We want a joint actuator in the catalogue for university labs and small robot builders who make walking legs and light arms. It should be quasi-direct-drive, so the robot can feel the ground through the motor current and a person can push the limb by hand when the power is off. Motor driver and angle sensing go inside, with one plug for power and CAN. I expect about 200 a year.

It has to give 14 N m continuously and 25 N m in bursts, and reach 200 rpm at the output. The usual job is holding 5 kg at 250 mm, and the output face should also stand 300 N sideways. The robots supply 48 V and 480 W. Keep it under 125 mm across, 75 mm long and 1.8 kg. Play at the output should stay below half a degree. In walking, at a mean of 9 N m and half speed, I want 5,000 hours. It runs indoors in dry, still air. The limbs have hard stops to home against at power-up. A lab should be able to get at the electronics with hand tools.

Our limb brackets already exist, so both faces are fixed. The output takes six M4 screws on a 26.5 mm circle round a tapered pilot hole, 16 mm at the mouth, 5 mm deep and 10° a side. The body takes six M4 on an 82 mm circle: two on a line through the centre, the other four 55° either side of that line. We're a small machine shop, and we have no contour grinder and no wire cutter, so please don't count on either.

---

## What the leg asks of the joint

- Holding 5 kg at 250 mm takes 5 × 9.81 × 0.25 = 12.3 N m. The 14 N m rating leaves 1.7 N m for the limb's own weight.
- The worst torque is 25 N m in bursts.
- The sideways 300 N acts at the output's front face, so it also tilts the output.
- 14 N m at 200 rpm is 14 × 20.9 = 293 W. 25 N m at 200 rpm would be 524 W, more than the supply gives, so peak torque belongs to lower speeds.

## Fitting a reducer into 75 mm

| Choice | Taken | Alternative | Why it loses |
|---|---|---|---|
| Place of the reducer | inside the stator's bore | in front of the motor | Reducer and output take 38 mm. Ahead of the motor room, which ends at 55 mm, they make 93 mm |
| Ratio | 12:1 | 6:1 | 25 / 6 = 4.2 N m at the rotor, before friction. The driver's 18 A gives 3.4 |
| Reducer | cycloidal, two discs | one planetary stage | At 12:1 the ring is 11 times the sun. A 43 mm ring leaves a 3.9 mm sun |
| | | strain wave, 30:1 | The rotor would turn at 6,000 rpm and its inertia would feel 6 times larger at the limb |
| Motor | outer rotor | inner rotor | In the same diameter the air gap shrinks from 79 to about 71 mm, and torque by a fifth |
| Disc bearing | 18 × 23 rollers | 20 × 25 ball bearing | It leaves 0.2 mm of disc beside the pin holes |

The can is 110 mm round. Its central boss carries the stator outside and the reducer inside. The driver board lies behind the rotor.

## Motor torque against what the output takes

The motor is a bought frameless kit: 18 slots, 20 poles, 0.19 N m/A.

| | Rated | Peak |
|---|---|---|
| Output | 14 N m | 25 N m |
| At the rotor, no friction | 1.17 N m | 2.08 N m |
| At the rotor, friction estimated | 1.4 N m | 2.8 N m |
| Motor gives | 8 A × 0.19 = 1.5 N m | 18 A × 0.19 = 3.4 N m |

The rotor turns at 2,400 rpm. Its voltage crest there is 0.19 × 251 / 3 × √6 = 39 V, below the 48 V supply.

## Twelve lobes, thirteen rollers, eight pins

Each disc has twelve lobes and rolls inside thirteen 3.5 mm needles on a 42.4 mm circle. One turn of the shaft sets it back by one lobe. The throw is 1.0 mm. Two discs, half a turn apart, share the load and set part of their push on the shaft against each other.

Eight 3 mm pins on a 30.4 mm circle carry the discs' turning to the output. Each hole is 3 + 2 × 1.0 + 0.02 = 5.02 mm and has 1.2 mm of web on both sides.

The pins bend, so the front disc, nearest their root, takes up to an estimated 80% of the torque: 20 N m at peak. The worst pin then sees 4 × 20 / (8 × 0.0152) = 660 N. Its lever is 3.2 mm from the disc's middle to the seat, so it bends at 660 × 3.2 / 2.65 = 800 MPa. Hardened dowels are needed. Half a rotor turn later the rear disc's 5 N m bends it the same way, by 165 × 8.3 / 2.65 = 520 MPa. In between the load falls away, so the pins' fatigue has to be worked out before release.

The front disc's rollers see 20 / (12 × 0.001) = 1.7 kN tangentially, and about 2.1 kN with the lobes' radial push, against a static rating of 5.4 kN. They run straight on the hardened shaft. The two eccentrics meet with no gap and stand 2 mm out of line, so a whole cage cannot pass to the rear one. The cages come in halves.

The ring takes 25 × 13 / 12 = 27 N m. Two 2.5 mm dowels at 24.25 mm radius carry 560 N each, 114 MPa in shear, and retaining compound helps them.

## Two pairs of bearings at the output

Two 35 × 47 × 7 ball bearings, side by side in the front retainer, carry the output. Two 15 × 24 × 5 join the output to the shaft's nose. A 35 × 44 × 5 holds the shaft in the boss, and a third 15 × 24 × 5 holds its tail in the rear cover. A wave washer behind the tail bearing and a chosen shim under the nose bearings take out end play.

A single output bearing, 2.5 mm from a single nose bearing, would keep the joint shorter. But 300 N sideways, 9 mm ahead of it, could put 300 × 9 / 2.5 = 1.1 kN on the nose bearing, and at 14 N m the discs can add 0.4 × 14 / 9 = 0.6 kN: 1.7 kN, against a static rating of about 1.2. The output's pair takes this tilt itself. The front fins are 12 mm deep to give it room.

At 14 N m the front disc also pushes the output sideways through its pins, with 4 × 0.8 × 14 / (π × 0.0152) = 940 N, and the rear disc with 235 N the other way. They act 9 and 14 mm behind the rear output bearing, and the front one lies 7 mm ahead of it. So the front one takes (940 × 9 − 235 × 14) / 7 = 740 N, and the rear one 740 + 940 − 235 = 1,445 N. The shaft's nose can add 500 N there, which makes 1.95 kN. 300 N at the output's face, 10 mm ahead of the front bearing, adds 300 × 10 / 7 = 430 N: 2.4 kN in all, against a static rating of about 3.8. A burst of 25 N m alone makes 1.95 × 25 / 14 = 3.5 kN. With the 300 N on top it could reach 3.5 + 0.43 = 3.9 kN, just over the rating, so the test has to join the two. Before that, the rear output bearing needs a higher static rating, unless the buyer, still to be asked, rules out the two together.

## Pieces at 200 a year

That number does not repay casting tools, so the bodies are milled from plate.

| Piece | Material | Process | What the process asks |
|---|---|---|---|
| Housing | 6061-T6 | milled, anodised | reducer seats bored from one side |
| Rear cover | 6061-T6 | milled, anodised | bearing seat and dowel holes in one set-up |
| Side cover | 6061-T6 | milled, anodised | rounded inside corners |
| Retainer | 6061-T6 | turned, pockets milled, anodised | spigot and seat in one chucking, with light last cuts on the 1 mm wall between them |
| Rotor cup | 6061-T6 | turned, windows milled | iron seat and bore in one chucking |
| Encoder hub | 6061-T6 | turned | – |
| Output flange | 42CrMo4 | turned, reamed, ground, nickel-plated | M4 holes from the front, pin holes from the rear |
| Pin ring, spacer ring | 42CrMo4 | turned; ring grooves milled | grooves open to the front |
| Eccentric shaft | 16MnCr5 | turned, eccentrics case-hardened, ground | turned on three centres |
| Cycloid disc, 2 | 100Cr6 | milled, press-quenched, ground, lobes polished | 0.02 mm set-in on the lobes |
| Thrust collar | phosphor bronze | turned | – |
| Driver board | FR4 | four layers, parts on one side | – |
| Pads | silicone | cut from sheet | – |

Bearings, needles, dowels, washers, motor kit, magnet, connectors and screws are bought.

## Getting heat and wires out

Both faces carry 2 mm fins at 8.4 mm pitch, and four grooves run round the side. The driver's three bridges sit over lands in the rear cover, through silicone pads. Slots in the board and the cover vent the motor room.

The phase leads leave the winding at the front and cross the rotor's rim with 0.7 mm to spare, so they are bedded in silicone against the front wall. They run down behind the side cover, through a keyed plug, to the board. A winding thermistor's pair goes with them. The socket for power and CAN opens through the side cover.

A ring magnet on the shaft passes a chip on the board. The reading repeats every 360 / 12 = 30° of output, which the limb's hard stop resolves at power-up.

## Building it and opening it

1. Dowels and stator go into the housing, then the shaft bearing and pin ring from the front.
2. The shaft goes in with its rear cage, then needles, rear disc, washer, front cage and front disc. The front disc's timing dot is set one hole on.
3. Thrust collar, shim and spacer ring follow, then the output, turned lightly until its pins drop into the discs, and the retainer.
4. The rotor goes on from the rear over a guide sleeve, then encoder and tail bearing.
5. The rear cover closes with its board fitted. The plug is joined, and the side cover goes on.

To reach the board, take off four side screws, part the plug and take out four M3 screws. Once the tail bearing is drawn off the shaft, the encoder hub, held by a weak compound, pulls off to free the rotor's screws.

## Check against the brief

| Target | Verdict |
|---|---|
| 14 N m continuous | Not shown: the motor gives 1.5 N m against an estimated 1.4, too close until the friction is measured; heating in still air to be tested |
| 25 N m peak | To be tested; estimated need 2.8 of 3.4 N m. Pin fatigue comes first |
| 200 rpm | To be tested under load; the motor's own voltage crest is 39 of 48 V. At 25 N m the supply allows at most 480 / 2.8 = 171 rad/s at the rotor, 136 rpm at the output, less losses |
| 5 kg at 250 mm | 12.3 of 14 N m; heating to be tested as above, but at standstill, where one phase can carry the crest current throughout |
| 300 N sideways | To be tested; at rated torque the rear output bearing, the worse loaded of the two, carries an estimated 2.4 of about 3.8 kN. In a burst of 25 N m it could reach 3.9 kN, just over that rating, which stays open |
| 480 W | To be tested; the rotor takes 1.4 × 251 = 351 W at rated load, leaving 129 W for losses |
| 125 × 75 mm | Met: 112.3 mm over the socket's collar, 71.5 mm long |
| 1.8 kg | To be weighed: motor 0.6, housing and rear cover 0.54, the rest 0.63, together 1.77 kg by estimate. That leaves 30 g for leads, grease and the board's small parts |
| Play under 0.5° | To be tested; estimated just under 0.4°. Ground lobes would give less |
| 5,000 h walking | To be tested; the front disc's rollers carry about 1.2 kN at 14 N m, so 1.2 × 9 / 14 = 0.77 kN here, which gives (5.4 / 0.77)^(10/3) × 10⁶ / (60 × 1,300) = about 8,500 h. At a steady 14 N m it is about 1,900 h. With 80% on the front disc the shaft's nose carries about 0.4 kN at 9 N m. One bearing there, with a dynamic rating near 2.1, would last (2.1 / 0.4)³ × 10⁶ / (60 × 1,300) = about 1,900 h. The next size, 28 mm outside, does not pass the 27.4 mm between the output pins, so there are two 15 × 24 × 5; sharing the load, they are rated 2^0.7 × 2.1 = 3.4 kN, which gives about 7,900 h. The rear output bearing carries 1.95 × 9 / 14 = 1.25 kN, against a dynamic rating near 4.7, which gives (4.7 / 1.25)³ × 10⁶ / (60 × 100) = about 8,900 h. A 35 × 44 × 5 in its place, rated near 1.9, would last about 600 h |
| Pushed by hand | To be tested; the rotor's friction and cogging count 12 times at the output |
| Ground felt through the motor current | Not shown; at 14 N m friction hides an estimated (1.4 − 1.17) × 12 = 2.8 N m, to be measured in both directions |
| Bracket faces, one plug | Met: output six M4 on 26.5 mm, pilot 16 mm, 5 mm deep, 10° a side; body six M4 on 82 mm, four at asin(33.6 / 41) = 55°; power and CAN share one socket |
| Driver and angle sensing inside | Board and ring magnet are; transistors, controller and angle chip are not in the model yet and have to be placed |
| No contour grinder or wire cutter | Met: lobes are milled and polished |
| Electronics by hand tools | Met: a cross-head screwdriver and 2.5 and 2 mm hex keys |

There is no brake, so an unpowered limb drops. Shorting the winding would slow it, but would drag as hard on a hand that pushes the limb, so the joint is left free. The drop stays an open hazard: the buyer has yet to say whether the robot can catch the limb. The instructions, still to be written, must tell users to lower or prop the limb before they cut the power, and never to reach under a raised one. The vents let dust in, so the joint suits only indoor use away from dust. Whether the labs are that clean has to be asked.

design.py (build123d, millimetres) builds the pieces and their assembly, and ends with product, the parts list, where each made piece names the folder of its shop programs. Its other words: bodies: what moves as one, the first standing still; joins: how the copies of a body hold; joints: a tree, each at 0 in the pose drawn; flexible: thin and springy; couples: gears, screws, belts and cables; cables: drawn only; order: each copy with the way it comes from, and how far; show: about six seconds of the product at work; part_of: the larger machine; yearly: how many are made in a year; spec: the ratings, loads, sizes and flows of such a product; drives: what moves each axis; tools: tool points with their payload. Part 1 of 2:

FILE: design.py
"""Quasi-direct-drive actuator: outer-rotor motor, 12:1 twin-disc cycloidal reducer, encoder and driver in a finned can."""

from math import acos, asin, atan2, cos, degrees, hypot, radians, sin, sqrt, tan

from build123d import *


# ---- Fits and edges
SLIP = 0.02  # on the diameter, where a part slides home
BOND = 0.04  # on the diameter, for retaining compound
REGISTER = 0.04  # on the diameter, for a turned spigot in a bored seat
TIGHT = 0.01  # on the diameter, at a pressed bearing ring
GRIP = 0.02  # a pressed dowel's hole is reamed so much under size, in aluminium
STEEL_GRIP = 0.01  # and so much in steel, where the m6 pin adds 0.002 to 0.008
LEAD_IN = 0.3
RELIEF = 0.3  # a shoulder steps back from the bearing ring that it must not touch
M1_6, M2_5, M3, M4 = 1.6, 2.5, 3, 4
PITCH = {M1_6: 0.35, M2_5: 0.45, M3: 0.5, M4: 0.7}
CORE = {M1_6: 1.25, M2_5: 2.05, M3: 2.5, M4: 3.3}
CLEAR = {M1_6: 2, M2_5: 2.7, M3: 3.4}
DRILL_POINT = 140
REAM_STOCK = 0.2
REAM_RUNOUT = 0.6

# ---- Bearings: bore, outside, width, ball, number of balls
MAIN_D, MAIN_OD, MAIN_B, MAIN_BALL, MAIN_BALLS = 35, 44, 5, 3, 20  # 6707
OUT_D, OUT_OD, OUT_B, OUT_BALL, OUT_BALLS = 35, 47, 7, 4, 18  # 6807, two side by side, so that the nose bearings are spared the output's tilt
END_D, END_OD, END_B, END_BALL, END_BALLS = 15, 24, 5, 2.8, 12  # 6802
# Each disc runs on caged rollers, straight on the hardened shaft: a 20 x 25 x 4 ball bearing would bear a third of the torque, and leave the disc no webs
ECC_D, ECC_OD, ECC_B, ECC_ROLLER_L, ECC_ROLLERS = 18, 23, 3.8, 3, 20
ECC_PLAY = 0.01  # on the diameter
CAGE_T, CAGE_SPLIT = 1.4, 0.1  # the cage is in halves, so that it goes on between the shoulder and the front eccentric
MAIN_SHOULDER = 42  # inner edge of a shoulder under the outer ring
OUT_SHOULDER = 45
END_SHOULDER = 21.5
MAIN_JOURNAL, MAIN_SEAT = MAIN_D + TIGHT, MAIN_OD + SLIP  # only the inner ring is pressed; the outer one is bonded, and the bearing keeps its play
OUT_JOURNAL, OUT_SEAT = OUT_D + TIGHT, OUT_OD + SLIP  # likewise
ECC_JOURNAL, DISC_BORE = ECC_D - ECC_PLAY, ECC_OD
TAIL_D, TAIL_SEAT = END_D + TIGHT, END_OD + SLIP  # the tail bearing stays on the shaft and slides in the cover
NOSE_D, NOSE_SEAT = END_D - SLIP, END_OD - TIGHT  # the two nose bearings stay in the flange and slide on the shaft
WAVE_OD, WAVE_ID, WAVE_T, WAVE_H, WAVE_FREE = 23.6, 19.6, 0.3, 1.3, 2.2
SHIM_OD, SHIM_T = 21, 0.2  # DIN 988, chosen from 0.1 to 0.4 so that the output has no end play

# ---- The can
CAN_D = 110
CAN_EDGE_R = 4
FIN_T, FIN_PITCH, FINS = 2, 8.4, 11
FIN_CORNER_R, FIN_ROOT_R, FIN_TIP_R = 2, 1, 0.5
FIN_FIELD = 120  # the grooves between the fins run out past the rim
SPINE_X = -55.75  # flat face of the spine that holds the side cover
SPINE_W = 2 * FIN_PITCH + FIN_T
SPINE_BLEND_R = 10

# ---- Housing: z = 0 on its rim
HOUSING_H = 50
FRONT_FIN_H, FRONT_HUB_D = 12, 66
CAVITY_D, CAVITY_H = 96, 36
SPINE_H = 37
BOSS_END, BOSS_CHAMFER = 7.7, 1
BOSS_BORE, BOSS_LIP_D, BOSS_LIP_T = 49, 38.5, 1.5
BOSS_SHOULDER_D = 57.5
BOSS_SHOULDER = 33.4
RING_FLOOR = BOSS_END + BOSS_LIP_T + MAIN_B
RETAINER_SEAT_D = 60
GROOVES, GROOVE_W, GROOVE_PITCH, GROOVE_FIRST, GROOVE_ROOT_D = 4, 3.5, 7, 9.5, 102  # square roots
GROOVE_EDGE = 0.4
GROOVE_END_R, GROOVE_END_ANGLE = 12.5, 21  # the grooves run out either side of the spine
MOUNT_PCD, MOUNT_FIN, MOUNT_BOSS_D = 82, 4, 8
MOUNT_THREAD, MOUNT_DEPTH = 5, 6.2  # blind, so that no screw reaches the rotor
RIM_PCD = 102  # cover screws and dowels
RIM_THREAD, RIM_DEPTH = 6, 7
RIM_DOWEL_D, RIM_DOWEL_L, RIM_DOWEL_IN = 3, 8, 5
COVER_DOWEL_HOLE, COVER_DOWEL_DEPTH = RIM_DOWEL_D + SLIP, 3.5  # reamed: the two dowels centre the cover and its bearing
KEY_DOWEL_D, KEY_DOWEL_L, KEY_DOWEL_PCD = 2.5, 10, 48.5  # they take the pin ring's torque
STATOR_KEY_R, STATOR_KEY_ANGLE, STATOR_KEY_HOLE = 27.2, 280, 2.55  # a third one, under a tooth, turns the stator's leads to their window

# ---- Rear cover: z = 0 on the tips of its fins
COVER_H = 19
REAR_FIN_H, REAR_HOLE_D, REAR_HOLE_EDGE = 6, 16, 0.5
REAR_HUB_D = 42
REAR_SPINE_X = -48.5
COVER_FLOOR, COVER_BORE, TAIL_LEAD_IN = 9, 92.8, 0.7
TAIL_FLOOR = 3.3  # with room for the wave washer
COVER_SCREW_L, COVER_SCREW_SEAT, COVER_CBORE_D = 16, 8, 6
VENT_W, VENT_IN_R, VENT_OUT_R, VENT_ROWS = 3.2, 24.5, 42.7, 2
SOCKET_BAY_W = 14
TAB_REST_X, TAB_REST_L, TAB_REST_W = -48.5, 8, 5
SOLDER_RELIEF_X, SOLDER_RELIEF_L, SOLDER_RELIEF_DEPTH = -39.5, 7, 2
POST_D = 5.4  # under the board's screws
POCKET_R = 1.6  # smallest inside corner

# ---- Side cover, in the product's heights
SIDE_W, SIDE_T, SIDE_R, SIDE_GAP = 15, 1.5, 2.2, 0.2
SIDE_LOW, SIDE_SHOULDER, SIDE_TOP, SIDE_TOP_W = 5.3, 53.3, 55.2, 7  # the raised middle closes the lead window
SIDE_SCREW_Y, SIDE_SCREW_LOW, SIDE_SCREW_HIGH = 5.3, 7.5, 51.8
SIDE_SCREW_L, SIDE_HEAD_D, SIDE_HEAD_H = 3, 2.8, 0.5  # JCIS 10-70 type 2
SIDE_THREAD, SIDE_DEPTH = 3.9, 4.5
SIDE_CBORE_D, SIDE_CBORE_DEPTH = 3.3, 0.7
RAIL_W, RAIL_H, RAIL_TOP = 13, 3.55, 50.2
CHANNEL_W, CHANNEL_FLOOR, NEST_DEPTH, NEST_PLAY = 10.4, 1, 0.6, 0.8  # the phase plug lies in a nest in the channel's floor
LEAD_WAY_W, LEAD_WINDOW_LOW, LEAD_WINDOW_TOP, LEAD_NOTCH_H = 6.8, 49.5, 54.9, 2.8
COLLAR_W, COLLAR_H, COLLAR_T = 13, 7.4, 1.5
COLLAR_ROOT_R, COLLAR_EDGE = 0.5, 0.2

# ---- Reducer
RATIO = 12
ROLLERS = RATIO + 1
ROLLER_PCD, ROLLER_D, ROLLER_L = 42.4, 3.5, 11.8  # solid needles, which turn in the pin ring's greased grooves
ROLLER_GROOVE = ROLLER_D + 0.01
FIRST_ROLLER = 270
THROW = 1  # 1.2 would leave the discs less than 1 of web beside the pin holes
LOBE_PLAY = 0.02  # the lobes are milled, press quenched and polished, not ground or wire-cut, and take this much to run free
PIN_PLAY = 0.02  # with the lobes, grooves and bearings, under 0.4 degrees of backlash in all
DISC_T, DISC_FLOAT, DISC_EDGE = 4, 0.05, 0.2
DISC_GAP, WASHER_OD = 1, 25  # a DIN 988 ring keeps the discs apart
OUT_PINS, OUT_PIN_PCD, OUT_PIN_D, OUT_PIN_L, OUT_PIN_IN = 8, 30.4, 3, 16, 6
OUT_PIN_ANGLE = 90 / RATIO  # each hole lies a quarter pitch off a lobe's tip, in both discs, and has 1.2 of web on both sides
DISC_HOLE_D = OUT_PIN_D + 2 * THROW + PIN_PLAY
DISC_DOT_R, DISC_DOT_D = 18.5, 1.2  # timing dot, on a lobe midway between two holes
RING_H, RING_BORE, RING_LIP_D = 14.8, 43.4, 38.3
RING_LIP_T = 2.8
RING_NOTCH_H = 3.7
SPACER_D, SPACER_BORE, SPACER_HOLE_D = 48.9, 38.8, 2.1  # grease reaches the rollers through the holes
SPACER_T, SPACER_PLAY = 2.85, 0.15  # the retainer seats on the housing alone
RETAINER_D, RETAINER_T, RETAINER_BORE, RETAINER_SPIGOT = 59.9, 4, 35.8, 14
RETAINER_SCREWS, RETAINER_PCD, RETAINER_SLOT_W, RETAINER_SLOT_DEPTH = 6, 53.5, 5.3, 2.7
RETAINER_SCREW_L, RETAINER_THREAD, RETAINER_DEPTH = 5, 4.4, 5.1
FLANGE_H, FLANGE_COLLAR_D, FLANGE_COLLAR_H, FLANGE_POCKET, POCKET_EDGE = 23, 37, 2.5, 12, 0.5
PILOT_D, PILOT_DEPTH, PILOT_TAPER = 16, 5, 10
FLANGE_HOLES, FLANGE_PCD, FLANGE_THREAD, FLANGE_DEPTH = 6, 26.5, 5.5, 7
THROUGH_BORE = 10

# ---- Shaft: z = 0 at its tail; each height is the top of that step
TAIL_TOP, STEM_D, STEM_TOP = 8.9, 17, 24.7
JOURNAL_TOP, JOURNAL_CHAMFER = 32.5, 1
SHAFT_COLLAR_D, SHAFT_COLLAR_TOP = 37, 33.7
ECC_SHOULDER_D, ECC_SHOULDER_TOP = 24.5, 37.7
REAR_ECC_TOP = ECC_SHOULDER_TOP + DISC_T + DISC_FLOAT
FRONT_ECC_TOP = REAR_ECC_TOP + DISC_GAP + DISC_T + DISC_FLOAT
SHAFT_L = 59.3
STEM_JOURNAL = STEM_D - SLIP
THRUST_HUB_D, THRUST_H, THRUST_D, THRUST_T, THRUST_EDGE = 17, 2.8, 26, 0.6, 0.2  # a collar under the nose bearing guides the front disc and its cage

# ---- Motor
STATOR_BORE, STATOR_YOKE_D, STATOR_D, STACK = 55.5, 60, 78.7, 23
TEETH, TOOTH_W, SHOE_D, SHOE_W = 18, 4.2, 75.6, 10
STATOR_KEYWAY_W = 2.6
INSULATOR_T, INSULATOR_BORE = 0.6, 57.6
COIL_W, COIL_END, COIL_IN, COIL_OUT, COIL_R = 9.2, 2.1, 30.1, 37.3, 0.7
LINK_D, LINK_WIRE = 59, 1.2
AIR_GAP = 0.5
POLES, MAGNET_ARC = 20, 13
MAGNET_T = 2
IRON_D, IRON_BORE = 90, STATOR_D + 2 * (AIR_GAP + MAGNET_T)
CUP_D, CUP_H, CUP_FLOOR, CUP_CHAMFER = 93.8, 32.4, 4, 1
CUP_HUB_D, CUP_HUB_H = 33, 5.4
SPOKES, SPOKE_W, WINDOW_IN_D, WINDOW_OUT_D, WINDOW_R, WINDOW_CHAMFER = 6, 8, 35, 78, 3.5, 0.8
ROTOR_PCD, ROTOR_SCREW_L, ROTOR_THREAD, ROTOR_DEPTH = 25, 10, 5.5, 6.5
CSK_D = 6.72  # ISO 10642 M3
ENCODER_D, ENCODER_BORE, ENCODER_T = 32, 20, 3.5
ENCODER_HUB_D, ENCODER_HUB_H = 21.6, 6.4

# ---- Electrics
BOARD_D, BOARD_T, BOARD_HOLE_D, BOARD_Z = 91.6, 1.6, 30, 10.8
BOARD_TAB_X, BOARD_TAB_W = -52.6, 13
BOARD_SLOT_X, BOARD_SLOT_W, BOARD_SLOT_L = 32.2, 8, 19.2
BOARD_SCREW_PCD, BOARD_SCREW_L = 81, 6
BRIDGES = [(-17, 27), (13, 27), (-13, -27)]  # the middle of each pair of MOSFETs
PAD_L, PAD_W, PAD_T, PAD_SQUEEZE = 16, 9, 1, 0.2
SOCKET_X, SOCKET_L, SOCKET_W, SOCKET_H, SOCKET_LIP = -54.2, 8.8, 13, 3.6, 1.4
SHROUD_W, SHROUD_H, SHROUD_WALL = 10.8, 5, 0.5  # the socket's shroud passes the side cover, and ends flush with its collar
MOUTH_DEPTH, MOUTH_KEY = 4.2, 1.2
BULK_D, BULK_H, BULK_BASE = 6.3, 5.8, 6.6
BULK_PLACES = [(20.6, 14), (30.1, 14)]
TERMINAL_X, TERMINAL_L, TERMINAL_PITCH, TERMINAL_H = -42.5, 4.8, 3.2, 2.5
LEAD_D, LEAD_BEND_R, LEAD_PITCH, LEAD_MID_Y, WINDOW_MID_Y = 1.7, 5.2, 1.8, 0.6, -0.55
LEAD_HIGH, LEAD_LOW = 53.95, 17.6
PHASE_PLUG_W, PHASE_PLUG_T, PHASE_PLUG_L, PHASE_PLUG_Z = 10, 3.6, 18, 24.5  # behind the side cover
WAY_PITCH, WAY_MID_Y = 2.6, -0.9
PHASE_PAD_X, PHASE_PAD_PITCH, PHASE_HOLE_D = -38, 2.7, 1.4
SENSE_D, SENSE_Y, SENSE_WAY_Y, SENSE_Z = 1, 2.75, 4.2, 53.55  # the winding thermistor's pair
SENSE_TIP_T, SENSE_TIP_L = 0.3, 5

# ---- Heights in the product
Z_HOUSING = COVER_H
Z_FRONT = Z_HOUSING + HOUSING_H
Z_RING = Z_HOUSING + RING_FLOOR
Z_SPACER = Z_RING + RING_H
Z_RETAINER = Z_SPACER + SPACER_T + SPACER_PLAY
Z_OUT_BEARING = Z_RETAINER + RETAINER_SPIGOT - 2 * OUT_B
Z_FLANGE = Z_OUT_BEARING - FLANGE_COLLAR_H
Z_SHAFT = Z_RING - JOURNAL_TOP
Z_REAR_DISC = Z_SHAFT + ECC_SHOULDER_TOP
Z_WASHER = Z_SHAFT + REAR_ECC_TOP
Z_FRONT_DISC = Z_WASHER + DISC_GAP
Z_THRUST = Z_SHAFT + FRONT_ECC_TOP
Z_NOSE_BEARING = Z_THRUST + THRUST_H + SHIM_T
Z_TAIL_BEARING = TAIL_FLOOR + WAVE_H
Z_CUP = Z_SHAFT + STEM_TOP - CUP_HUB_H
Z_STATOR = Z_HOUSING + BOSS_SHOULDER - STACK
Z_BOARD_TOP = BOARD_Z + BOARD_T
Z_LAND = BOARD_Z - PAD_T + PAD_SQUEEZE
Z_SOCKET = Z_BOARD_TOP + (SOCKET_H - SOCKET_LIP) / 2  # its axis, and that of the side cover's collar
SIDE_SEAT_X = SPINE_X + SIDE_T
LEAD_FLOOR_X = SIDE_SEAT_X + RAIL_H + SIDE_GAP
LEAD_X = LEAD_FLOOR_X - PHASE_PLUG_T / 2

UP = (Align.CENTER, Align.CENTER, Align.MIN)


# ---- Patterns
def polar(r, angle):
    return r * cos(radians(angle)), r * sin(radians(angle))


def circle_of(pcd, count, start=0):
    return [polar(pcd / 2, start + 360 * k / count) for k in range(count)]


def four_on(pcd, y):
    """The four points of a circle that lie y from the x axis."""
    x = sqrt((pcd / 2) ** 2 - y**2)
    return [(x, y), (-x, y), (-x, -y), (x, -y)]


def groove_y(row):
    """The middle of a groove between two fins, counted from the axis."""
    return (row - 0.5) * FIN_PITCH


MOUNT_HOLES = circle_of(MOUNT_PCD, 2) + four_on(MOUNT_PCD, MOUNT_FIN * FIN_PITCH)
RIM_SCREWS = four_on(RIM_PCD, groove_y(5))
RIM_DOWELS = circle_of(RIM_PCD, 2, 90)
BOARD_SCREWS = four_on(BOARD_SCREW_PCD, groove_y(3)) + [(0, groove_y(5)), (0, -groove_y(5))]
ROLLER_PLACES = circle_of(ROLLER_PCD, ROLLERS, FIRST_ROLLER)
KEY_DOWEL_ANGLES = [FIRST_ROLLER + k * 360 / ROLLERS for k in (3.5, 9.5)]
KEY_DOWELS = [polar(KEY_DOWEL_PCD / 2, a) for a in KEY_DOWEL_ANGLES]
STATOR_KEY = polar(STATOR_KEY_R, STATOR_KEY_ANGLE)
RETAINER_HOLES = circle_of(RETAINER_PCD, RETAINER_SCREWS)
ROTOR_HOLES = circle_of(ROTOR_PCD, SPOKES)
OUT_PIN_PLACES = circle_of(OUT_PIN_PCD, OUT_PINS, OUT_PIN_ANGLE)
DISC_HOLES = circle_of(OUT_PIN_PCD, OUT_PINS, 180 / OUT_PINS)
DISC_DOT = (DISC_DOT_R, 0)
REAR_DISC_ANGLE = OUT_PIN_ANGLE + 180 / OUT_PINS
FRONT_DISC_ANGLE = REAR_DISC_ANGLE + 360 / OUT_PINS  # one hole on, which is a lobe and a half
FLANGE_PLACES = circle_of(FLANGE_PCD, FLANGE_HOLES)
PHASE_PADS = [(PHASE_PAD_X, LEAD_MID_Y + k * PHASE_PAD_PITCH) for k in (1, 0, -1)]
PHASE_WAYS = [WAY_MID_Y + k * WAY_PITCH for k in (1, 0, -1)]


# ---- Features that several pieces share
def turned(points, centre=(0, 0)):
    """Revolves (diameter, z) or (diameter, z, chamfer) corners about an upright axis."""
    with BuildSketch(Plane((*centre, 0), (1, 0, 0), (0, -1, 0)), mode=Mode.PRIVATE) as section:
        Polygon(*[(d / 2, z) for d, z in chamfered(points)], align=None)
    return revolve(section.sketch, Axis((*centre, 0), (0, 0, 1)), mode=Mode.PRIVATE)


def chamfered(points):
    """The same corners, each chamfer written out as two."""
    out = []
    for k, (d, z, *size) in enumerate(points):
        if not size:
            out.append((d, z))
            continue
        for other in (points[k - 1], points[(k + 1) % len(points)]):
            step = size[0] / hypot((other[0] - d) / 2, other[1] - z)
            out.append((d + (other[0] - d) * step, z + (other[1] - z) * step))
    return out


def blind_hole(d, depth, core, core_depth, mouth=0.2, point=DRILL_POINT):
    """What a tapped or reamed hole takes away, from z = 0 down."""
    tip = core_depth + core / 2 / tan(radians(point / 2))
    return turned([(0, 0), (d + 2 * mouth, 0), (d, -mouth), (d, -depth), (core, -depth), (core, -core_depth), (0, -round(tip, 3))])


def tapped(size, thread, depth, **words):
    return blind_hole(size, thread, CORE[size], depth, **words)


def reamed(d, depth, **words):
    return blind_hole(d, depth, round(d - REAM_STOCK, 1), depth + REAM_RUNOUT, **words)


def drilled(d, depth):
    tip = depth + d / 2 / tan(radians(DRILL_POINT / 2))
    return turned([(0, 0), (d + 2 * LEAD_IN, 0), (d, -LEAD_IN), (d, -depth), (0, -round(tip, 3))])


def from_front(places, z):
    return [Location((x, y, z)) for x, y in places]


def from_rear(places, z):
    return [Location((x, y, z), (180, 0, 0)) for x, y in places]


def side_plane(x):
    """Faces out of the spine; its sketch axes are -y and z."""
    return Plane((x, 0, 0), (0, -1, 0), (-1, 0, 0))


def from_side(heights, x):
    return [side_plane(x).location * Pos(y, z) for z in heights for y in (-SIDE_SCREW_Y, SIDE_SCREW_Y)]


def can_outline():
    """The can's circle with the flat spine blended into it."""
    r, reach = CAN_D / 2, hypot(SPINE_X, SPINE_W / 2)
    centre = r + SPINE_BLEND_R
    angle = degrees(asin(SPINE_W / 2 / reach) + acos((centre**2 + reach**2 - SPINE_BLEND_R**2) / (2 * centre * reach)))
    upper, lower = polar(r, 180 - angle), polar(r, 180 + angle)
    with BuildSketch(mode=Mode.PRIVATE) as outline:
        with BuildLine():
            ThreePointArc(lower, (r, 0), upper)
            RadiusArc(upper, (SPINE_X, SPINE_W / 2), SPINE_BLEND_R)
            Line((SPINE_X, SPINE_W / 2), (SPINE_X, -SPINE_W / 2))
            RadiusArc((SPINE_X, -SPINE_W / 2), lower, SPINE_BLEND_R)
        make_face()
    return outline.sketch


def fin_grooves(hub_d, spine_to, bosses=()):
    """The grooves between the straight fins of one face, less its hub, its spine and its bosses."""
    with BuildSketch(mode=Mode.PRIVATE) as grooves:
        Rectangle(FIN_FIELD, FIN_FIELD)
        with GridLocations(0, FIN_PITCH, 1, FINS):
            Rectangle(FIN_FIELD, FIN_T, mode=Mode.SUBTRACT)
        Circle(hub_d / 2, mode=Mode.SUBTRACT)
        with Locations((spine_to, 0)):
            Rectangle(FIN_FIELD, SPINE_W, align=(Align.MAX, Align.CENTER), mode=Mode.SUBTRACT)
        for place in bosses:
            with Locations(place):
                Circle(MOUNT_BOSS_D / 2, mode=Mode.SUBTRACT)
        fillet([v for v in grooves.vertices() if not on_seam(v, grooves)], FIN_CORNER_R)
    return grooves.sketch


def on_seam(vertex, sketch):
    """True where two edges meet without a corner."""
    at = Vector(vertex)
    ways = [e.tangent_at(0 if (e @ 0 - at).length < 1e-4 else 1) for e in sketch.edges() if min((e @ 0 - at).length, (e @ 1 - at).length) < 1e-4]
    return abs(ways[0].dot(ways[1])) > 0.9999


def front_grooves():
    return fin_grooves(FRONT_HUB_D, 0, MOUNT_HOLES)


def rear_grooves():
    return fin_grooves(REAR_HUB_D, REAR_SPINE_X)


def finned_blank(grooves, height, tips, roots):
    """An oversize plate from z = 0 to height, grooved from its face at tips to roots."""
    with BuildPart(mode=Mode.PRIVATE) as blank:
        Box(FIN_FIELD + 10, FIN_FIELD + 10, height, align=UP)
        extrude(Pos(0, 0, tips) * grooves, amount=roots - tips, dir=(0, 0, 1), mode=Mode.SUBTRACT)
        fillet(blank.edges().filter_by(lambda e: abs(e.bounding_box().min.Z - roots) + e.bounding_box().size.Z < 1e-3), FIN_ROOT_R)
        face = blank.faces().filter_by(Plane.XY).filter_by(lambda f: abs(f.center().Z - tips) < 1e-3)[0]
        fillet([e for w in face.inner_wires() for e in w.edges()], FIN_TIP_R)
    return blank.part


def side_outline(gap=0):
    """The side cover, seen from outside."""
    with BuildSketch(mode=Mode.PRIVATE) as outline:
        half = [(SIDE_W / 2, SIDE_LOW), (SIDE_W / 2, SIDE_SHOULDER), (SIDE_TOP_W / 2, SIDE_TOP)]
        Polygon(*half, *[(-y, z) for y, z in reversed(half)], align=None)
        fillet(outline.vertices(), SIDE_R)
        if gap:
            offset(amount=gap)
    return outline.sketch


def upright_slot(width, low, top, r=POCKET_R):
    with BuildSketch(mode=Mode.PRIVATE) as slot:
        with Locations((0, (low + top) / 2)):
            RectangleRounded(width, top - low, r)
    return slot.sketch


def rail_pocket():
    return upright_slot(RAIL_W + 2 * SIDE_GAP, Z_HOUSING - 5, RAIL_TOP + SIDE_GAP)


def lead_windows():
    return [upright_slot(LEAD_WAY_W, LEAD_WINDOW_LOW, LEAD_WINDOW_TOP), upright_slot(CHANNEL_W, Z_HOUSING - 5, Z_HOUSING + LEAD_NOTCH_H)]


def side_groove():
    """One cooling groove round the housing, from z = 0 up."""
    root, top, edge = GROOVE_ROOT_D / 2, CAN_D / 2, GROOVE_EDGE
    with BuildPart(mode=Mode.PRIVATE) as groove:
        with BuildSketch(Plane.XZ.rotated((0, 0, 180 + GROOVE_END_ANGLE))):
            half = [(root, 0), (top - edge, 0), (top + edge, -2 * edge)]
            Polygon(*half, *[(r, GROOVE_W - z) for r, z in reversed(half)], align=None)
        revolve(axis=Axis.Z, revolution_arc=360 - 2 * GROOVE_END_ANGLE)
        with Locations(*[polar(root + GROOVE_END_R, 180 + a) for a in (-GROOVE_END_ANGLE, GROOVE_END_ANGLE)]):
            Cylinder(GROOVE_END_R, GROOVE_W, align=UP)
    return groove.part


# ---- Made pieces
def make_housing():
    seat = HOUSING_H - RETAINER_T
    lip = BOSS_END + BOSS_LIP_T
    with BuildPart(mode=Mode.PRIVATE) as can:
        Cylinder(CAN_D / 2, HOUSING_H, align=UP)
        fillet(can.edges().sort_by(Axis.Z)[-1], CAN_EDGE_R)
        extrude(can_outline(), amount=SPINE_H, dir=(0, 0, 1))
    with BuildPart() as housing:
        add(finned_blank(front_grooves(), HOUSING_H, HOUSING_H, HOUSING_H - FRONT_FIN_H))
        add(can.part, mode=Mode.INTERSECT)
        # motor room, with the stator's seat and shoulder on the boss
        add(turned([(0, 0), (CAVITY_D + 2 * LEAD_IN, 0), (CAVITY_D, LEAD_IN), (CAVITY_D, CAVITY_H), (BOSS_SHOULDER_D, CAVITY_H), (BOSS_SHOULDER_D, BOSS_SHOULDER),
                    (STATOR_BORE - BOND, BOSS_SHOULDER), (STATOR_BORE - BOND, BOSS_END, BOSS_CHAMFER), (0, BOSS_END)]), mode=Mode.SUBTRACT)
        # reducer bore: bearing seat, pin ring seat, retainer recess
        add(turned([(0, 0), (BOSS_LIP_D, 0), (BOSS_LIP_D, lip - RELIEF), (MAIN_SHOULDER, lip - RELIEF), (MAIN_SHOULDER, lip), (MAIN_SEAT, lip), (MAIN_SEAT, RING_FLOOR, LEAD_IN),
                    (BOSS_BORE, RING_FLOOR), (BOSS_BORE, seat, LEAD_IN), (RETAINER_SEAT_D, seat), (RETAINER_SEAT_D, HOUSING_H - LEAD_IN),
                    (RETAINER_SEAT_D + 2 * LEAD_IN, HOUSING_H), (0, HOUSING_H)]), mode=Mode.SUBTRACT)
        with Locations(*[(0, 0, GROOVE_FIRST + k * GROOVE_PITCH) for k in range(GROOVES)]):
            add(side_groove(), mode=Mode.SUBTRACT)
        # the side cover's recess and the way of the leads
        down = Pos(0, 0, -Z_HOUSING)
        extrude(down * (side_plane(SIDE_SEAT_X) * side_outline(SIDE_GAP)), amount=5, dir=(-1, 0, 0), mode=Mode.SUBTRACT)
        extrude(down * (side_plane(LEAD_FLOOR_X) * rail_pocket()), amount=8, dir=(-1, 0, 0), mode=Mode.SUBTRACT)
        for window in lead_windows():
            extrude(down * (side_plane(1 - CAVITY_D / 2) * window), amount=10, dir=(-1, 0, 0), mode=Mode.SUBTRACT)
        for places, hole in [
            (from_front(MOUNT_HOLES, HOUSING_H), tapped(M4, MOUNT_THREAD, MOUNT_DEPTH, point=180)),
            (from_front(RETAINER_HOLES, seat), tapped(M2_5, RETAINER_THREAD, RETAINER_DEPTH)),
            (from_rear(RIM_SCREWS, 0), tapped(M3, RIM_THREAD, RIM_DEPTH)),
            (from_rear(RIM_DOWELS, 0), reamed(RIM_DOWEL_D - GRIP, RIM_DOWEL_IN)),
            (from_rear(KEY_DOWELS, BOSS_END), reamed(KEY_DOWEL_D - GRIP, KEY_DOWEL_L)),
            (from_rear([STATOR_KEY], BOSS_END), drilled(STATOR_KEY_HOLE, KEY_DOWEL_L)),
            (from_side([SIDE_SCREW_HIGH - Z_HOUSING], SIDE_SEAT_X), tapped(M1_6, SIDE_THREAD, SIDE_DEPTH, mouth=0.1)),
        ]:
            with Locations(*places):
                add(hole, mode=Mode.SUBTRACT)
    return housing.part


def cover_room():
    """The room for the board, with the bay for its socket."""
    with BuildSketch(mode=Mode.PRIVATE) as room:
        Circle(COVER_BORE / 2)
        Rectangle(FIN_FIELD / 2, SOCKET_BAY_W, align=(Align.MAX, Align.CENTER))
    return room.sketch


def cover_posts():
    """What the board lies on: a post under each screw, and a rest under its tab."""
    with BuildSketch(mode=Mode.PRIVATE) as posts:
        with Locations(*BOARD_SCREWS):
            Circle(POST_D / 2)
        with Locations((TAB_REST_X, 0)):
            RectangleRounded(TAB_REST_L, TAB_REST_W, 1)
    return posts.sketch


def pad_outline():
    with BuildSketch(mode=Mode.PRIVATE) as pad:
        RectangleRounded(PAD_L, PAD_W, 1.5)
    return pad.sketch


def vent_ends():
    """The centres of the two ends of each vent."""
    ys = [s * groove_y(row + 1) for row in range(VENT_ROWS) for s in (1, -1)]
    return [[(s * sqrt(r**2 - y**2), y) for r in (VENT_IN_R, VENT_OUT_R)] for y in ys for s in (1, -1)]


def solder_relief():
    with BuildSketch(mode=Mode.PRIVATE) as relief:
        with Locations((SOLDER_RELIEF_X, 0)):
            RectangleRounded(SOLDER_RELIEF_L, FIN_PITCH + 2, POCKET_R)
    return relief.sketch


def make_rear_cover():
    bevel = (CAVITY_D - COVER_BORE) / 2
    with BuildPart(mode=Mode.PRIVATE) as can:
        extrude(can_outline(), amount=COVER_H, dir=(0, 0, 1))
        fillet(can.edges().group_by(Axis.Z)[0], CAN_EDGE_R)
    with BuildPart() as cover:
        add(finned_blank(rear_grooves(), COVER_H, 0, REAR_FIN_H))
        add(can.part, mode=Mode.INTERSECT)
        extrude(Pos(0, 0, COVER_FLOOR) * cover_room(), amount=COVER_H, dir=(0, 0, 1), mode=Mode.SUBTRACT)
        add(turned([(0, COVER_H - bevel), (COVER_BORE, COVER_H - bevel), (CAVITY_D, COVER_H), (0, COVER_H)]), mode=Mode.SUBTRACT)
        extrude(Pos(0, 0, COVER_FLOOR) * cover_posts(), amount=BOARD_Z - COVER_FLOOR, dir=(0, 0, 1))
        for x, y in BRIDGES:  # lands that take the bridges' heat
            extrude(Pos(x, y, COVER_FLOOR) * pad_outline(), amount=Z_LAND - COVER_FLOOR, dir=(0, 0, 1))
        extrude(Pos(0, 0, COVER_FLOOR) * solder_relief(), amount=SOLDER_RELIEF_DEPTH, dir=(0, 0, -1), mode=Mode.SUBTRACT)
        with BuildSketch(Plane.XY.offset(COVER_FLOOR)):
            for (x0, y), (x1, _) in vent_ends():
                with Locations(((x0 + x1) / 2, y)):
                    SlotCenterToCenter(abs(x1 - x0), VENT_W)
        extrude(amount=REAR_FIN_H - COVER_FLOOR - FIN_ROOT_R, mode=Mode.SUBTRACT)
        # tail bearing seat
        add(turned([(0, 0), (REAR_HOLE_D + 2 * REAR_HOLE_EDGE, 0), (REAR_HOLE_D, REAR_HOLE_EDGE), (REAR_HOLE_D, TAIL_FLOOR), (TAIL_SEAT, TAIL_FLOOR), (TAIL_SEAT, COVER_FLOOR - TAIL_LEAD_IN),
                    (TAIL_SEAT + 2 * TAIL_LEAD_IN, COVER_FLOOR), (0, COVER_FLOOR)]), mode=Mode.SUBTRACT)
        extrude(side_plane(SIDE_SEAT_X) * side_outline(SIDE_GAP), amount=5, dir=(-1, 0, 0), mode=Mode.SUBTRACT)
        with Locations(*RIM_SCREWS):
            Cylinder(COVER_CBORE_D / 2, COVER_SCREW_SEAT, align=UP, mode=Mode.SUBTRACT)
            Cylinder(CLEAR[M3] / 2, COVER_H, align=UP, mode=Mode.SUBTRACT)
        with Locations(*from_front(BOARD_SCREWS, REAR_FIN_H)):
            Cylinder(M2_5 / 2, BOARD_Z - REAR_FIN_H, align=UP, mode=Mode.SUBTRACT)
        with Locations(*from_front(RIM_DOWELS, COVER_H)):
            add(reamed(COVER_DOWEL_HOLE, COVER_DOWEL_DEPTH, mouth=LEAD_IN), mode=Mode.SUBTRACT)
        with Locations(*from_side([SIDE_SCREW_LOW], SIDE_SEAT_X)):
            add(tapped(M1_6, SIDE_THREAD, SIDE_DEPTH, mouth=0.1), mode=Mode.SUBTRACT)
    return cover.part


def side_block():
    """What fills the housing's pocket; the leads' channel leaves two rails of it."""
    return upright_slot(RAIL_W, Z_HOUSING, RAIL_TOP, POCKET_R - SIDE_GAP)


def lead_channel():
    return upright_slot(CHANNEL_W, Z_HOUSING - 2, RAIL_TOP + 2)


def plug_nest():
    return upright_slot(CHANNEL_W, PHASE_PLUG_Z - NEST_PLAY, PHASE_PLUG_Z + PHASE_PLUG_L + NEST_PLAY)


def collar_outline():
    return upright_slot(COLLAR_W, Z_SOCKET - COLLAR_H / 2, Z_SOCKET + COLLAR_H / 2, POCKET_R + 1)


def plug_opening():
    """The socket's shroud, with a gap all round."""
    return upright_slot(SHROUD_W + 2 * SIDE_GAP, Z_SOCKET - SHROUD_H / 2 - SIDE_GAP, Z_SOCKET + SHROUD_H / 2 + SIDE_GAP)


SIDE_HOLES = [(y, z) for z in (SIDE_SCREW_LOW, SIDE_SCREW_HIGH) for y in (-SIDE_SCREW_Y, SIDE_SCREW_Y)]


def make_side_cover():
    """Its seat lies on z = 0, its outside faces up."""
    with BuildPart() as cover:
        extrude(side_outline(), amount=SIDE_T, dir=(0, 0, 1))
        extrude(Pos(0, 0, SIDE_T) * collar_outline(), amount=COLLAR_T, dir=(0, 0, 1))
        fillet(cover.faces().filter_by(Plane.XY).sort_by(Axis.Z)[1].inner_wires()[0].edges(), COLLAR_ROOT_R)
        extrude(side_block(), amount=RAIL_H, dir=(0, 0, -1))
        extrude(Pos(0, 0, -CHANNEL_FLOOR) * lead_channel(), amount=RAIL_H, dir=(0, 0, -1), mode=Mode.SUBTRACT)
        extrude(Pos(0, 0, NEST_DEPTH) * plug_nest(), amount=RAIL_H, dir=(0, 0, -1), mode=Mode.SUBTRACT)
        extrude(plug_opening(), amount=SIDE_T + COLLAR_T, dir=(0, 0, 1), mode=Mode.SUBTRACT)
        chamfer(cover.edges().group_by(Axis.Z)[-1], COLLAR_EDGE)
        with Locations(*from_front(SIDE_HOLES, SIDE_T)):
            CounterBoreHole(CLEAR[M1_6] / 2, SIDE_CBORE_D / 2, SIDE_CBORE_DEPTH, depth=SIDE_T)
    return cover.part


def make_retainer():
    top = RETAINER_SPIGOT + RETAINER_T
    with BuildPart() as retainer:
        add(turned([(OUT_SEAT, 0, LEAD_IN), (BOSS_BORE - REGISTER, 0, LEAD_IN), (BOSS_BORE - REGISTER, RETAINER_SPIGOT), (RETAINER_D, RETAINER_SPIGOT, LEAD_IN), (RETAINER_D, top, LEAD_IN),
                    (RETAINER_BORE, top, LEAD_IN), (RETAINER_BORE, RETAINER_SPIGOT + RELIEF), (OUT_SHOULDER, RETAINER_SPIGOT + RELIEF), (OUT_SHOULDER, RETAINER_SPIGOT), (OUT_SEAT, RETAINER_SPIGOT)]))
        with BuildSketch(Plane.XY.offset(top)):
            with PolarLocations(RETAINER_PCD / 2 + RETAINER_SLOT_W / 2, RETAINER_SCREWS):
                SlotCenterToCenter(RETAINER_SLOT_W, RETAINER_SLOT_W)
        extrude(amount=-RETAINER_SLOT_DEPTH, mode=Mode.SUBTRACT)
        with Locations(*from_front(RETAINER_HOLES, RETAINER_SPIGOT)):
            Cylinder(CLEAR[M2_5] / 2, RETAINER_T, align=UP, mode=Mode.SUBTRACT)
    return retainer.part


PILOT_FLOOR_D = PILOT_D - 2 * PILOT_DEPTH * tan(radians(PILOT_TAPER))


def make_output_flange():
    floor = FLANGE_H - PILOT_DEPTH
    with BuildPart() as flange:
        add(turned([(NOSE_SEAT, 0, POCKET_EDGE), (FLANGE_COLLAR_D, 0, LEAD_IN), (FLANGE_COLLAR_D, FLANGE_COLLAR_H), (OUT_JOURNAL, FLANGE_COLLAR_H), (OUT_JOURNAL, FLANGE_H, LEAD_IN),
                    (PILOT_D, FLANGE_H, LEAD_IN), (PILOT_FLOOR_D, floor), (THROUGH_BORE, floor), (THROUGH_BORE, FLANGE_POCKET + RELIEF),
                    (END_SHOULDER, FLANGE_POCKET + RELIEF), (END_SHOULDER, FLANGE_POCKET), (NOSE_SEAT, FLANGE_POCKET)]))
        with Locations(*from_front(FLANGE_PLACES, FLANGE_H)):
            add(tapped(M4, FLANGE_THREAD, FLANGE_DEPTH), mode=Mode.SUBTRACT)
        with Locations(*from_rear(OUT_PIN_PLACES, 0)):
            add(reamed(OUT_PIN_D - STEEL_GRIP, OUT_PIN_IN), mode=Mode.SUBTRACT)
    return flange.part


def make_eccentric_shaft():
    with BuildPart() as shaft:
        add(turned([(0, 0), (TAIL_D, 0, 0.5), (TAIL_D, TAIL_TOP), (STEM_JOURNAL, TAIL_TOP, 0.2), (STEM_JOURNAL, STEM_TOP),
                    (MAIN_JOURNAL, STEM_TOP, JOURNAL_CHAMFER), (MAIN_JOURNAL, JOURNAL_TOP),
                    (SHAFT_COLLAR_D, JOURNAL_TOP), (SHAFT_COLLAR_D, SHAFT_COLLAR_TOP, LEAD_IN), (NOSE_D, SHAFT_COLLAR_TOP), (NOSE_D, SHAFT_L, LEAD_IN), (0, SHAFT_L)]))
        add(turned([(0, SHAFT_COLLAR_TOP), (ECC_SHOULDER_D, SHAFT_COLLAR_TOP), (ECC_SHOULDER_D, ECC_SHOULDER_TOP), (ECC_JOURNAL, ECC_SHOULDER_TOP),
                    (ECC_JOURNAL, REAR_ECC_TOP), (0, REAR_ECC_TOP)], centre=(0, THROW)))
        add(turned([(0, REAR_ECC_TOP), (ECC_JOURNAL, REAR_ECC_TOP), (ECC_JOURNAL, FRONT_ECC_TOP, LEAD_IN), (0, FRONT_ECC_TOP)], centre=(0, -THROW)))
        add(turned([(0, 0), (THROUGH_BORE + 2 * LEAD_IN, 0), (THROUGH_BORE, LEAD_IN), (THROUGH_BORE, SHAFT_L - LEAD_IN), (THROUGH_BORE + 2 * LEAD_IN, SHAFT_L), (0, SHAFT_L)]), mode=Mode.SUBTRACT)
        with Locations(*from_rear(ROTOR_HOLES, STEM_TOP)):
            add(tapped(M3, ROTOR_THREAD, ROTOR_DEPTH, point=118), mode=Mode.SUBTRACT)
    return shaft.part


def make_thrust_collar():
    with BuildPart() as collar:
        add(turned([(END_D, 0, LEAD_IN), (THRUST_D, 0, THRUST_EDGE), (THRUST_D, THRUST_T), (THRUST_HUB_D, THRUST_T), (THRUST_HUB_D, THRUST_H), (END_D, THRUST_H)]))
    return collar.part


def lobe_point(angle, inset=ROLLER_D / 2 + LOBE_PLAY):
    """The path of a roller's centre round the disc, set in by the roller's radius; a lobe's tip lies on +x."""
    t, r = radians(angle), ROLLER_PCD / 2
    x, y = r * cos(t) + THROW * cos(ROLLERS * t), r * sin(t) + THROW * sin(ROLLERS * t)
    normal = atan2(r * sin(t) + ROLLERS * THROW * sin(ROLLERS * t), r * cos(t) + ROLLERS * THROW * cos(ROLLERS * t))
    return x - inset * cos(normal), y - inset * sin(normal)


def make_cycloid_disc():
    with BuildPart() as disc:
        with BuildSketch():
            with BuildLine():
                lobe = Spline(*[lobe_point(angle) for angle in range(360 // RATIO + 1)], mode=Mode.PRIVATE)
                with PolarLocations(0, RATIO):
                    add(lobe)
            make_face()
            Circle(DISC_BORE / 2, mode=Mode.SUBTRACT)
            with Locations(*DISC_HOLES):
                Circle(DISC_HOLE_D / 2, mode=Mode.SUBTRACT)
        extrude(amount=DISC_T)
        chamfer(disc.edges().filter_by(GeomType.CIRCLE), DISC_EDGE)
        add(turned([(0, DISC_T - DISC_DOT_D / 2), (DISC_DOT_D, DISC_T), (0, DISC_T)], centre=DISC_DOT), mode=Mode.SUBTRACT)
    return disc.part


def make_pin_ring():
    with BuildPart() as ring:
        add(turned([(RING_LIP_D, RELIEF), (MAIN_SHOULDER, RELIEF), (MAIN_SHOULDER, 0), (BOSS_BORE - BOND, 0, LEAD_IN), (BOSS_BORE - BOND, RING_H, LEAD_IN), (RING_BORE, RING_H),
                    (RING_BORE, RING_LIP_T), (RING_LIP_D, RING_LIP_T)]))
        with Locations(*from_front(ROLLER_PLACES, RING_LIP_T)):
            Cylinder(ROLLER_GROOVE / 2, RING_H, align=UP, mode=Mode.SUBTRACT)
        with BuildSketch():
            for angle in KEY_DOWEL_ANGLES:
                with Locations(polar((KEY_DOWEL_PCD + KEY_DOWEL_D) / 2, angle)):
                    SlotCenterToCenter(KEY_DOWEL_D, KEY_DOWEL_D + SLIP, rotation=angle)
        extrude(amount=RING_NOTCH_H, mode=Mode.SUBTRACT)
    return ring.part


def make_spacer_ring():
    with BuildPart() as ring:
        add(turned([(SPACER_BORE, 0, 0.2), (SPACER_D, 0, LEAD_IN), (SPACER_D, SPACER_T, LEAD_IN), (SPACER_BORE, SPACER_T, 0.2)]))
        with Locations(*ROLLER_PLACES):
            Cylinder(SPACER_HOLE_D / 2, SPACER_T, align=UP, mode=Mode.SUBTRACT)
    return ring.part


def cup_windows():
    with BuildSketch(mode=Mode.PRIVATE) as windows:
        Circle(WINDOW_OUT_D / 2)
        Circle(WINDOW_IN_D / 2, mode=Mode.SUBTRACT)
        with PolarLocations(WINDOW_OUT_D / 3, SPOKES):
            Rectangle(WINDOW_OUT_D / 2, SPOKE_W, mode=Mode.SUBTRACT)
        fillet(windows.vertices(), WINDOW_R)
    return windows.sketch


def make_rotor_cup():
    with BuildPart() as cup:
        add(turned([(STEM_D, 0), (CUP_D, 0, CUP_CHAMFER), (CUP_D, CUP_H, LEAD_IN), (IRON_D + BOND, CUP_H, LEAD_IN), (IRON_D + BOND, CUP_FLOOR), (CUP_HUB_D, CUP_FLOOR),
                    (CUP_HUB_D, CUP_HUB_H, LEAD_IN), (STEM_D, CUP_HUB_H, 0.5)]))
        extrude(cup_windows(), amount=CUP_FLOOR, dir=(0, 0, 1), mode=Mode.SUBTRACT)
        rims = cup.faces().sort_by(Axis.Z)[0].inner_wires().filter_by(lambda w: len(w.edges()) > 1)
        chamfer([e for w in rims for e in w.edges()], WINDOW_CHAMFER)
        with Locations(*from_rear(ROTOR_HOLES, 0)):
            CounterSinkHole(CLEAR[M3] / 2, CSK_D / 2, depth=CUP_HUB_H, counter_sink_angle=90)
    return cup.part


def make_encoder_hub():
    with BuildPart() as hub:
        add(turned([(STEM_D, 0), (ENCODER_BORE - BOND, 0, LEAD_IN), (ENCODER_BORE - BOND, ENCODER_T), (ENCODER_HUB_D, ENCODER_T), (ENCODER_HUB_D, ENCODER_HUB_H),
                    (STEM_D, ENCODER_HUB_H, LEAD_IN)]))
    return hub.part


def board_outline():
    with BuildSketch(mode=Mode.PRIVATE) as outline:
        Circle(BOARD_D / 2)
        Rectangle(-BOARD_TAB_X, BOARD_TAB_W, align=(Align.MAX, Align.CENTER))
        fillet(outline.vertices().filter_by(lambda v: v.X < 0), 0.5)
        Circle(BOARD_HOLE_D / 2, mode=Mode.SUBTRACT)
        with GridLocations(2 * BOARD_SLOT_X, 0, 2, 1):
            SlotOverall(BOARD_SLOT_L, BOARD_SLOT_W, rotation=90, mode=Mode.SUBTRACT)
    return outline.sketch


def make_driver_board():
    with BuildPart() as board:
        extrude(board_outline(), amount=BOARD_T, dir=(0, 0, 1))
        with Locations(*BOARD_SCREWS):
            Hole(CLEAR[M2_5] / 2)
        with Locations(*PHASE_PADS):
            Hole(PHASE_HOLE_D / 2)
    return board.part


def make_thermal_pad():
    with BuildPart() as pad:
        extrude(pad_outline(), amount=PAD_T, dir=(0, 0, 1))
    return pad.part


# ---- Bought pieces
def bearing_ring(bore, outside, width, ball, inner):
    pitch, edge = (bore + outside) / 2, width / 20
    near, far = (bore, pitch - 0.7 * ball) if inner else (outside, pitch + 0.7 * ball)
    with BuildPart() as ring:
        add(turned([(near, 0, edge), (far, 0), (far, width), (near, width, edge)]))
        with Locations((0, 0, width / 2)):
            Torus(pitch / 2, 0.52 * ball, mode=Mode.SUBTRACT)
        if not inner:  # the two shields
            for z in (0.1, width - 0.3):
                add(turned([(far, z), (pitch - 0.7 * ball + 0.3, z), (pitch - 0.7 * ball + 0.3, z + 0.2), (far, z + 0.2)]))
    return ring.part


def bearing_balls(bore, outside, width, ball, count):
    pitch = (bore + outside) / 2
    with BuildPart() as balls:
        add(turned([(pitch + s * 0.25 * ball, width / 2 + t * 0.125 * ball) for s, t in ((-1, -1), (1, -1), (1, 1), (-1, 1))]))  # the cage
        with Locations((0, 0, width / 2)):
            with PolarLocations(pitch / 2, count):
                Sphere(ball / 2)
    return balls.part


def make_main_bearing_inner():
    return bearing_ring(MAIN_D, MAIN_OD, MAIN_B, MAIN_BALL, True)


def make_main_bearing_outer():
    return bearing_ring(MAIN_D, MAIN_OD, MAIN_B, MAIN_BALL, False)


def make_main_bearing_balls():
    return bearing_balls(MAIN_D, MAIN_OD, MAIN_B, MAIN_BALL, MAIN_BALLS)


def make_output_bearing_inner():
    return bearing_ring(OUT_D, OUT_OD, OUT_B, OUT_BALL, True)


def make_output_bearing_outer():
    return bearing_ring(OUT_D, OUT_OD, OUT_B, OUT_BALL, False)


def make_output_bearing_balls():
    return bearing_balls(OUT_D, OUT_OD, OUT_B, OUT_BALL, OUT_BALLS)


def make_end_bearing_inner():
    return bearing_ring(END_D, END_OD, END_B, END_BALL, True)


def make_end_bearing_outer():
    return bearing_ring(END_D, END_OD, END_B, END_BALL, False)


def make_end_bearing_balls():
    return bearing_balls(END_D, END_OD, END_B, END_BALL, END_BALLS)

def make_disc_bearing_half():
    """Half of a roller and cage assembly, on the side of +x."""
    pitch, roller = (ECC_D + ECC_OD) / 2, (ECC_OD - ECC_D) / 2
    with BuildPart() as half:
        Cylinder((pitch + CAGE_T) / 2, ECC_B, align=UP)
        Hole((pitch - CAGE_T) / 2)
        with Locations((0, 0, ECC_B / 2)):
            with PolarLocations(pitch / 2, ECC_ROLLERS, 180 / ECC_ROLLERS):
                Cylinder(roller / 2, ECC_ROLLER_L)
        split(bisect_by=Plane.YZ.offset(CAGE_SPLIT / 2))
    return half.part


def make_disc_washer():
    with BuildPart() as washer:
        Cylinder(WASHER_OD / 2, DISC_GAP, align=UP)
        Hole(ECC_D / 2)
    return washer.part


def make_wave_washer():
    wave = (WAVE_H - WAVE_T) / 2
    rims = [Edge.make_spline([(*polar(d / 2, a), wave + wave * cos(radians(3 * a))) for a in range(0, 360, 10)], periodic=True) for d in (WAVE_ID, WAVE_OD)]
    with BuildPart() as washer:
        extrude(Face.make_surface_from_curves(*rims), amount=WAVE_T, dir=(0, 0, 1))
    return washer.part


def make_shim():
    with BuildPart() as shim:
        Cylinder(SHIM_OD / 2, SHIM_T, align=UP)
        Hole(END_D / 2)
    return shim.part


def lamination(bore):
    with BuildSketch(mode=Mode.PRIVATE) as shoes:
        Circle(STATOR_D / 2)
        Circle(SHOE_D / 2, mode=Mode.SUBTRACT)
        with PolarLocations(STATOR_D / 2, TEETH, 180 / TEETH):
            Rectangle(STATOR_D - SHOE_D + 2, STATOR_D * sin(radians(180 / TEETH)) - SHOE_W, mode=Mode.SUBTRACT)
    with BuildSketch(mode=Mode.PRIVATE) as plate:
        Circle(STATOR_YOKE_D / 2)
        with PolarLocations(STATOR_YOKE_D / 2 - 1, TEETH):
            Rectangle((SHOE_D - STATOR_YOKE_D) / 2 + 1.5, TOOTH_W, align=(Align.MIN, Align.CENTER))
        add(shoes.sketch)
        Circle(bore / 2, mode=Mode.SUBTRACT)
    return plate.sketch


def make_stator_core():
    with BuildPart() as core:
        extrude(lamination(STATOR_BORE), amount=STACK, dir=(0, 0, 1))
        with Locations(STATOR_KEY):
            Cylinder(STATOR_KEYWAY_W / 2, STACK, align=UP, mode=Mode.SUBTRACT)
    return core.part


def make_stator_insulator():
    with BuildPart() as plate:
        extrude(lamination(INSULATOR_BORE), amount=INSULATOR_T, dir=(0, 0, 1))
    return plate.part


def make_stator_winding():
    with BuildPart(mode=Mode.PRIVATE) as coil:
        with BuildSketch(Plane.YZ.offset(COIL_IN)):
            with Locations((0, STACK / 2)):
                RectangleRounded(COIL_W, STACK + 2 * COIL_END, 2.5)
        extrude(amount=COIL_OUT - COIL_IN)
        fillet(coil.edges().group_by(Axis.X)[0] + coil.edges().group_by(Axis.X)[-1], COIL_R)
        with Locations((COIL_IN, 0, STACK / 2)):
            Box(STATOR_D, TOOTH_W, STACK + 2 * INSULATOR_T, mode=Mode.SUBTRACT)
    with BuildPart() as winding:
        with PolarLocations(0, TEETH):
            add(coil.part)
        low = STACK + INSULATOR_T  # the links from coil to coil
        add(turned([(LINK_D - LINK_WIRE, low), (2 * COIL_IN + 1, low), (2 * COIL_IN + 1, low + LINK_WIRE), (LINK_D - LINK_WIRE, low + LINK_WIRE)]))
    return winding.part


def make_rotor_iron():
    with BuildPart() as iron:
        add(turned([(IRON_BORE, 0), (IRON_D, 0, 0.5), (IRON_D, CUP_H - CUP_FLOOR, LEAD_IN), (IRON_BORE, CUP_H - CUP_FLOOR)]))
    return iron.part


def make_rotor_magnet():
    with BuildPart() as magnet:
        with BuildSketch(Plane.XZ):
            with Locations((STATOR_D / 2 + AIR_GAP, 0)):
                Rectangle(MAGNET_T, CUP_H - CUP_FLOOR, align=Align.MIN)
        revolve(axis=Axis.Z, revolution_arc=MAGNET_ARC)
    return magnet.part


def make_encoder_magnet():
    with BuildPart() as magnet:
        Cylinder(ENCODER_D / 2, ENCODER_T, align=UP)
        Hole(ENCODER_BORE / 2)
    return magnet.part


def make_thermistor():
    """Its film tip lies on a coil's outer end, tucked behind the tooth's shoe; its lead leaves the sleeve along -x."""
    with BuildPart() as bead:
        Box(2, SENSE_D, SENSE_D, align=(Align.MAX, Align.CENTER, Align.CENTER))
        Box(SENSE_TIP_T, SENSE_D, SENSE_TIP_L, align=(Align.MAX, Align.CENTER, Align.MAX))
    return bead.part


def make_socket():
    """It lies on the board at z = 0; a lip hangs over the board's edge, and the shroud stands out from x = 0."""
    lip, shroud, axis = BOARD_TAB_X - SOCKET_X - 0.1, SOCKET_X - SPINE_X + COLLAR_T, Z_SOCKET - Z_BOARD_TOP
    low = (Align.MIN, Align.CENTER, Align.MIN)
    front = Plane((-shroud, 0, axis), (0, 1, 0), (1, 0, 0))
    with BuildPart() as socket:
        Box(SOCKET_L, SOCKET_W, SOCKET_H, align=low)
        fillet(socket.edges().group_by(Axis.Z)[-1].sort_by(Axis.X)[-1], 0.5)
        with Locations((0, 0, -SOCKET_LIP)):
            Box(lip, SOCKET_W, SOCKET_LIP, align=low)
        with BuildSketch(front):
            RectangleRounded(SHROUD_W, SHROUD_H, POCKET_R - SIDE_GAP)
        extrude(amount=shroud)
        with BuildSketch(front):  # the mouth, keyed by two cut corners
            Rectangle(SHROUD_W - 2 * SHROUD_WALL, SHROUD_H - 2 * SHROUD_WALL)
            fillet(vertices().group_by(Axis.Y)[-1], POCKET_R - SIDE_GAP - SHROUD_WALL)
            chamfer(vertices().group_by(Axis.Y)[0], MOUTH_KEY)
        extrude(amount=MOUTH_DEPTH, mode=Mode.SUBTRACT)
        with BuildSketch(front.offset(MOUTH_DEPTH)):  # two power pins, two for the bus
            for y, d in ((-3, 1.5), (-0.8, 0.6), (0.8, 0.6), (3, 1.5)):
                with Locations((y, 0)):
                    Circle(d / 2)
        extrude(amount=SHROUD_WALL - MOUTH_DEPTH)
    return socket.part


def make_terminal():
    wall = 0.4
    with BuildPart() as terminal:
        Box(TERMINAL_L, 3 * TERMINAL_PITCH + wall, TERMINAL_H, align=UP)
        with Locations((0, 0, 1)):
            with GridLocations(0, TERMINAL_PITCH, 1, 3):
                Box(TERMINAL_L, TERMINAL_PITCH - wall, TERMINAL_H, align=UP, mode=Mode.SUBTRACT)
                Cylinder(1.25, 1.2, align=UP)
        with Locations((0, 0, 1.7)):
            with GridLocations(0, TERMINAL_PITCH, 1, 3):
                Box(1.6, 0.4, 1, align=UP, mode=Mode.SUBTRACT)
                Box(0.4, 1.6, 1, align=UP, mode=Mode.SUBTRACT)
    return terminal.part


def make_phase_plug():
    """Plug and socket as one, mated"""
    with BuildPart() as plug:
        Box(PHASE_PLUG_T, PHASE_PLUG_W, PHASE_PLUG_L, align=UP)
        chamfer(plug.edges().filter_by(Axis.Z).group_by(Axis.Y)[0], 0.8)  # its key
    return plug.part


def make_bulk_capacitor():
    with BuildPart() as capacitor:
        Box(BULK_BASE, BULK_BASE, 1, align=UP)
        chamfer(capacitor.edges().filter_by(Axis.Z).group_by(Axis.X)[0], 1)
        Cylinder(BULK_D / 2, BULK_H, align=UP)
        fillet(capacitor.edges().sort_by(Axis.Z)[-1], 0.4)
    return capacitor.part


def dowel(d, length):
    with BuildPart() as pin:
        add(turned([(0, 0), (d, 0, d / 12), (d, length, d / 12), (0, length)]))
    return pin.part


def make_ring_roller():
    return dowel(ROLLER_D, ROLLER_L)


def make_output_pin():
    return dowel(OUT_PIN_D, OUT_PIN_L)


def make_key_dowel():
    return dowel(KEY_DOWEL_D, KEY_DOWEL_L)


def make_rim_dowel():
    return dowel(RIM_DOWEL_D, RIM_DOWEL_L)
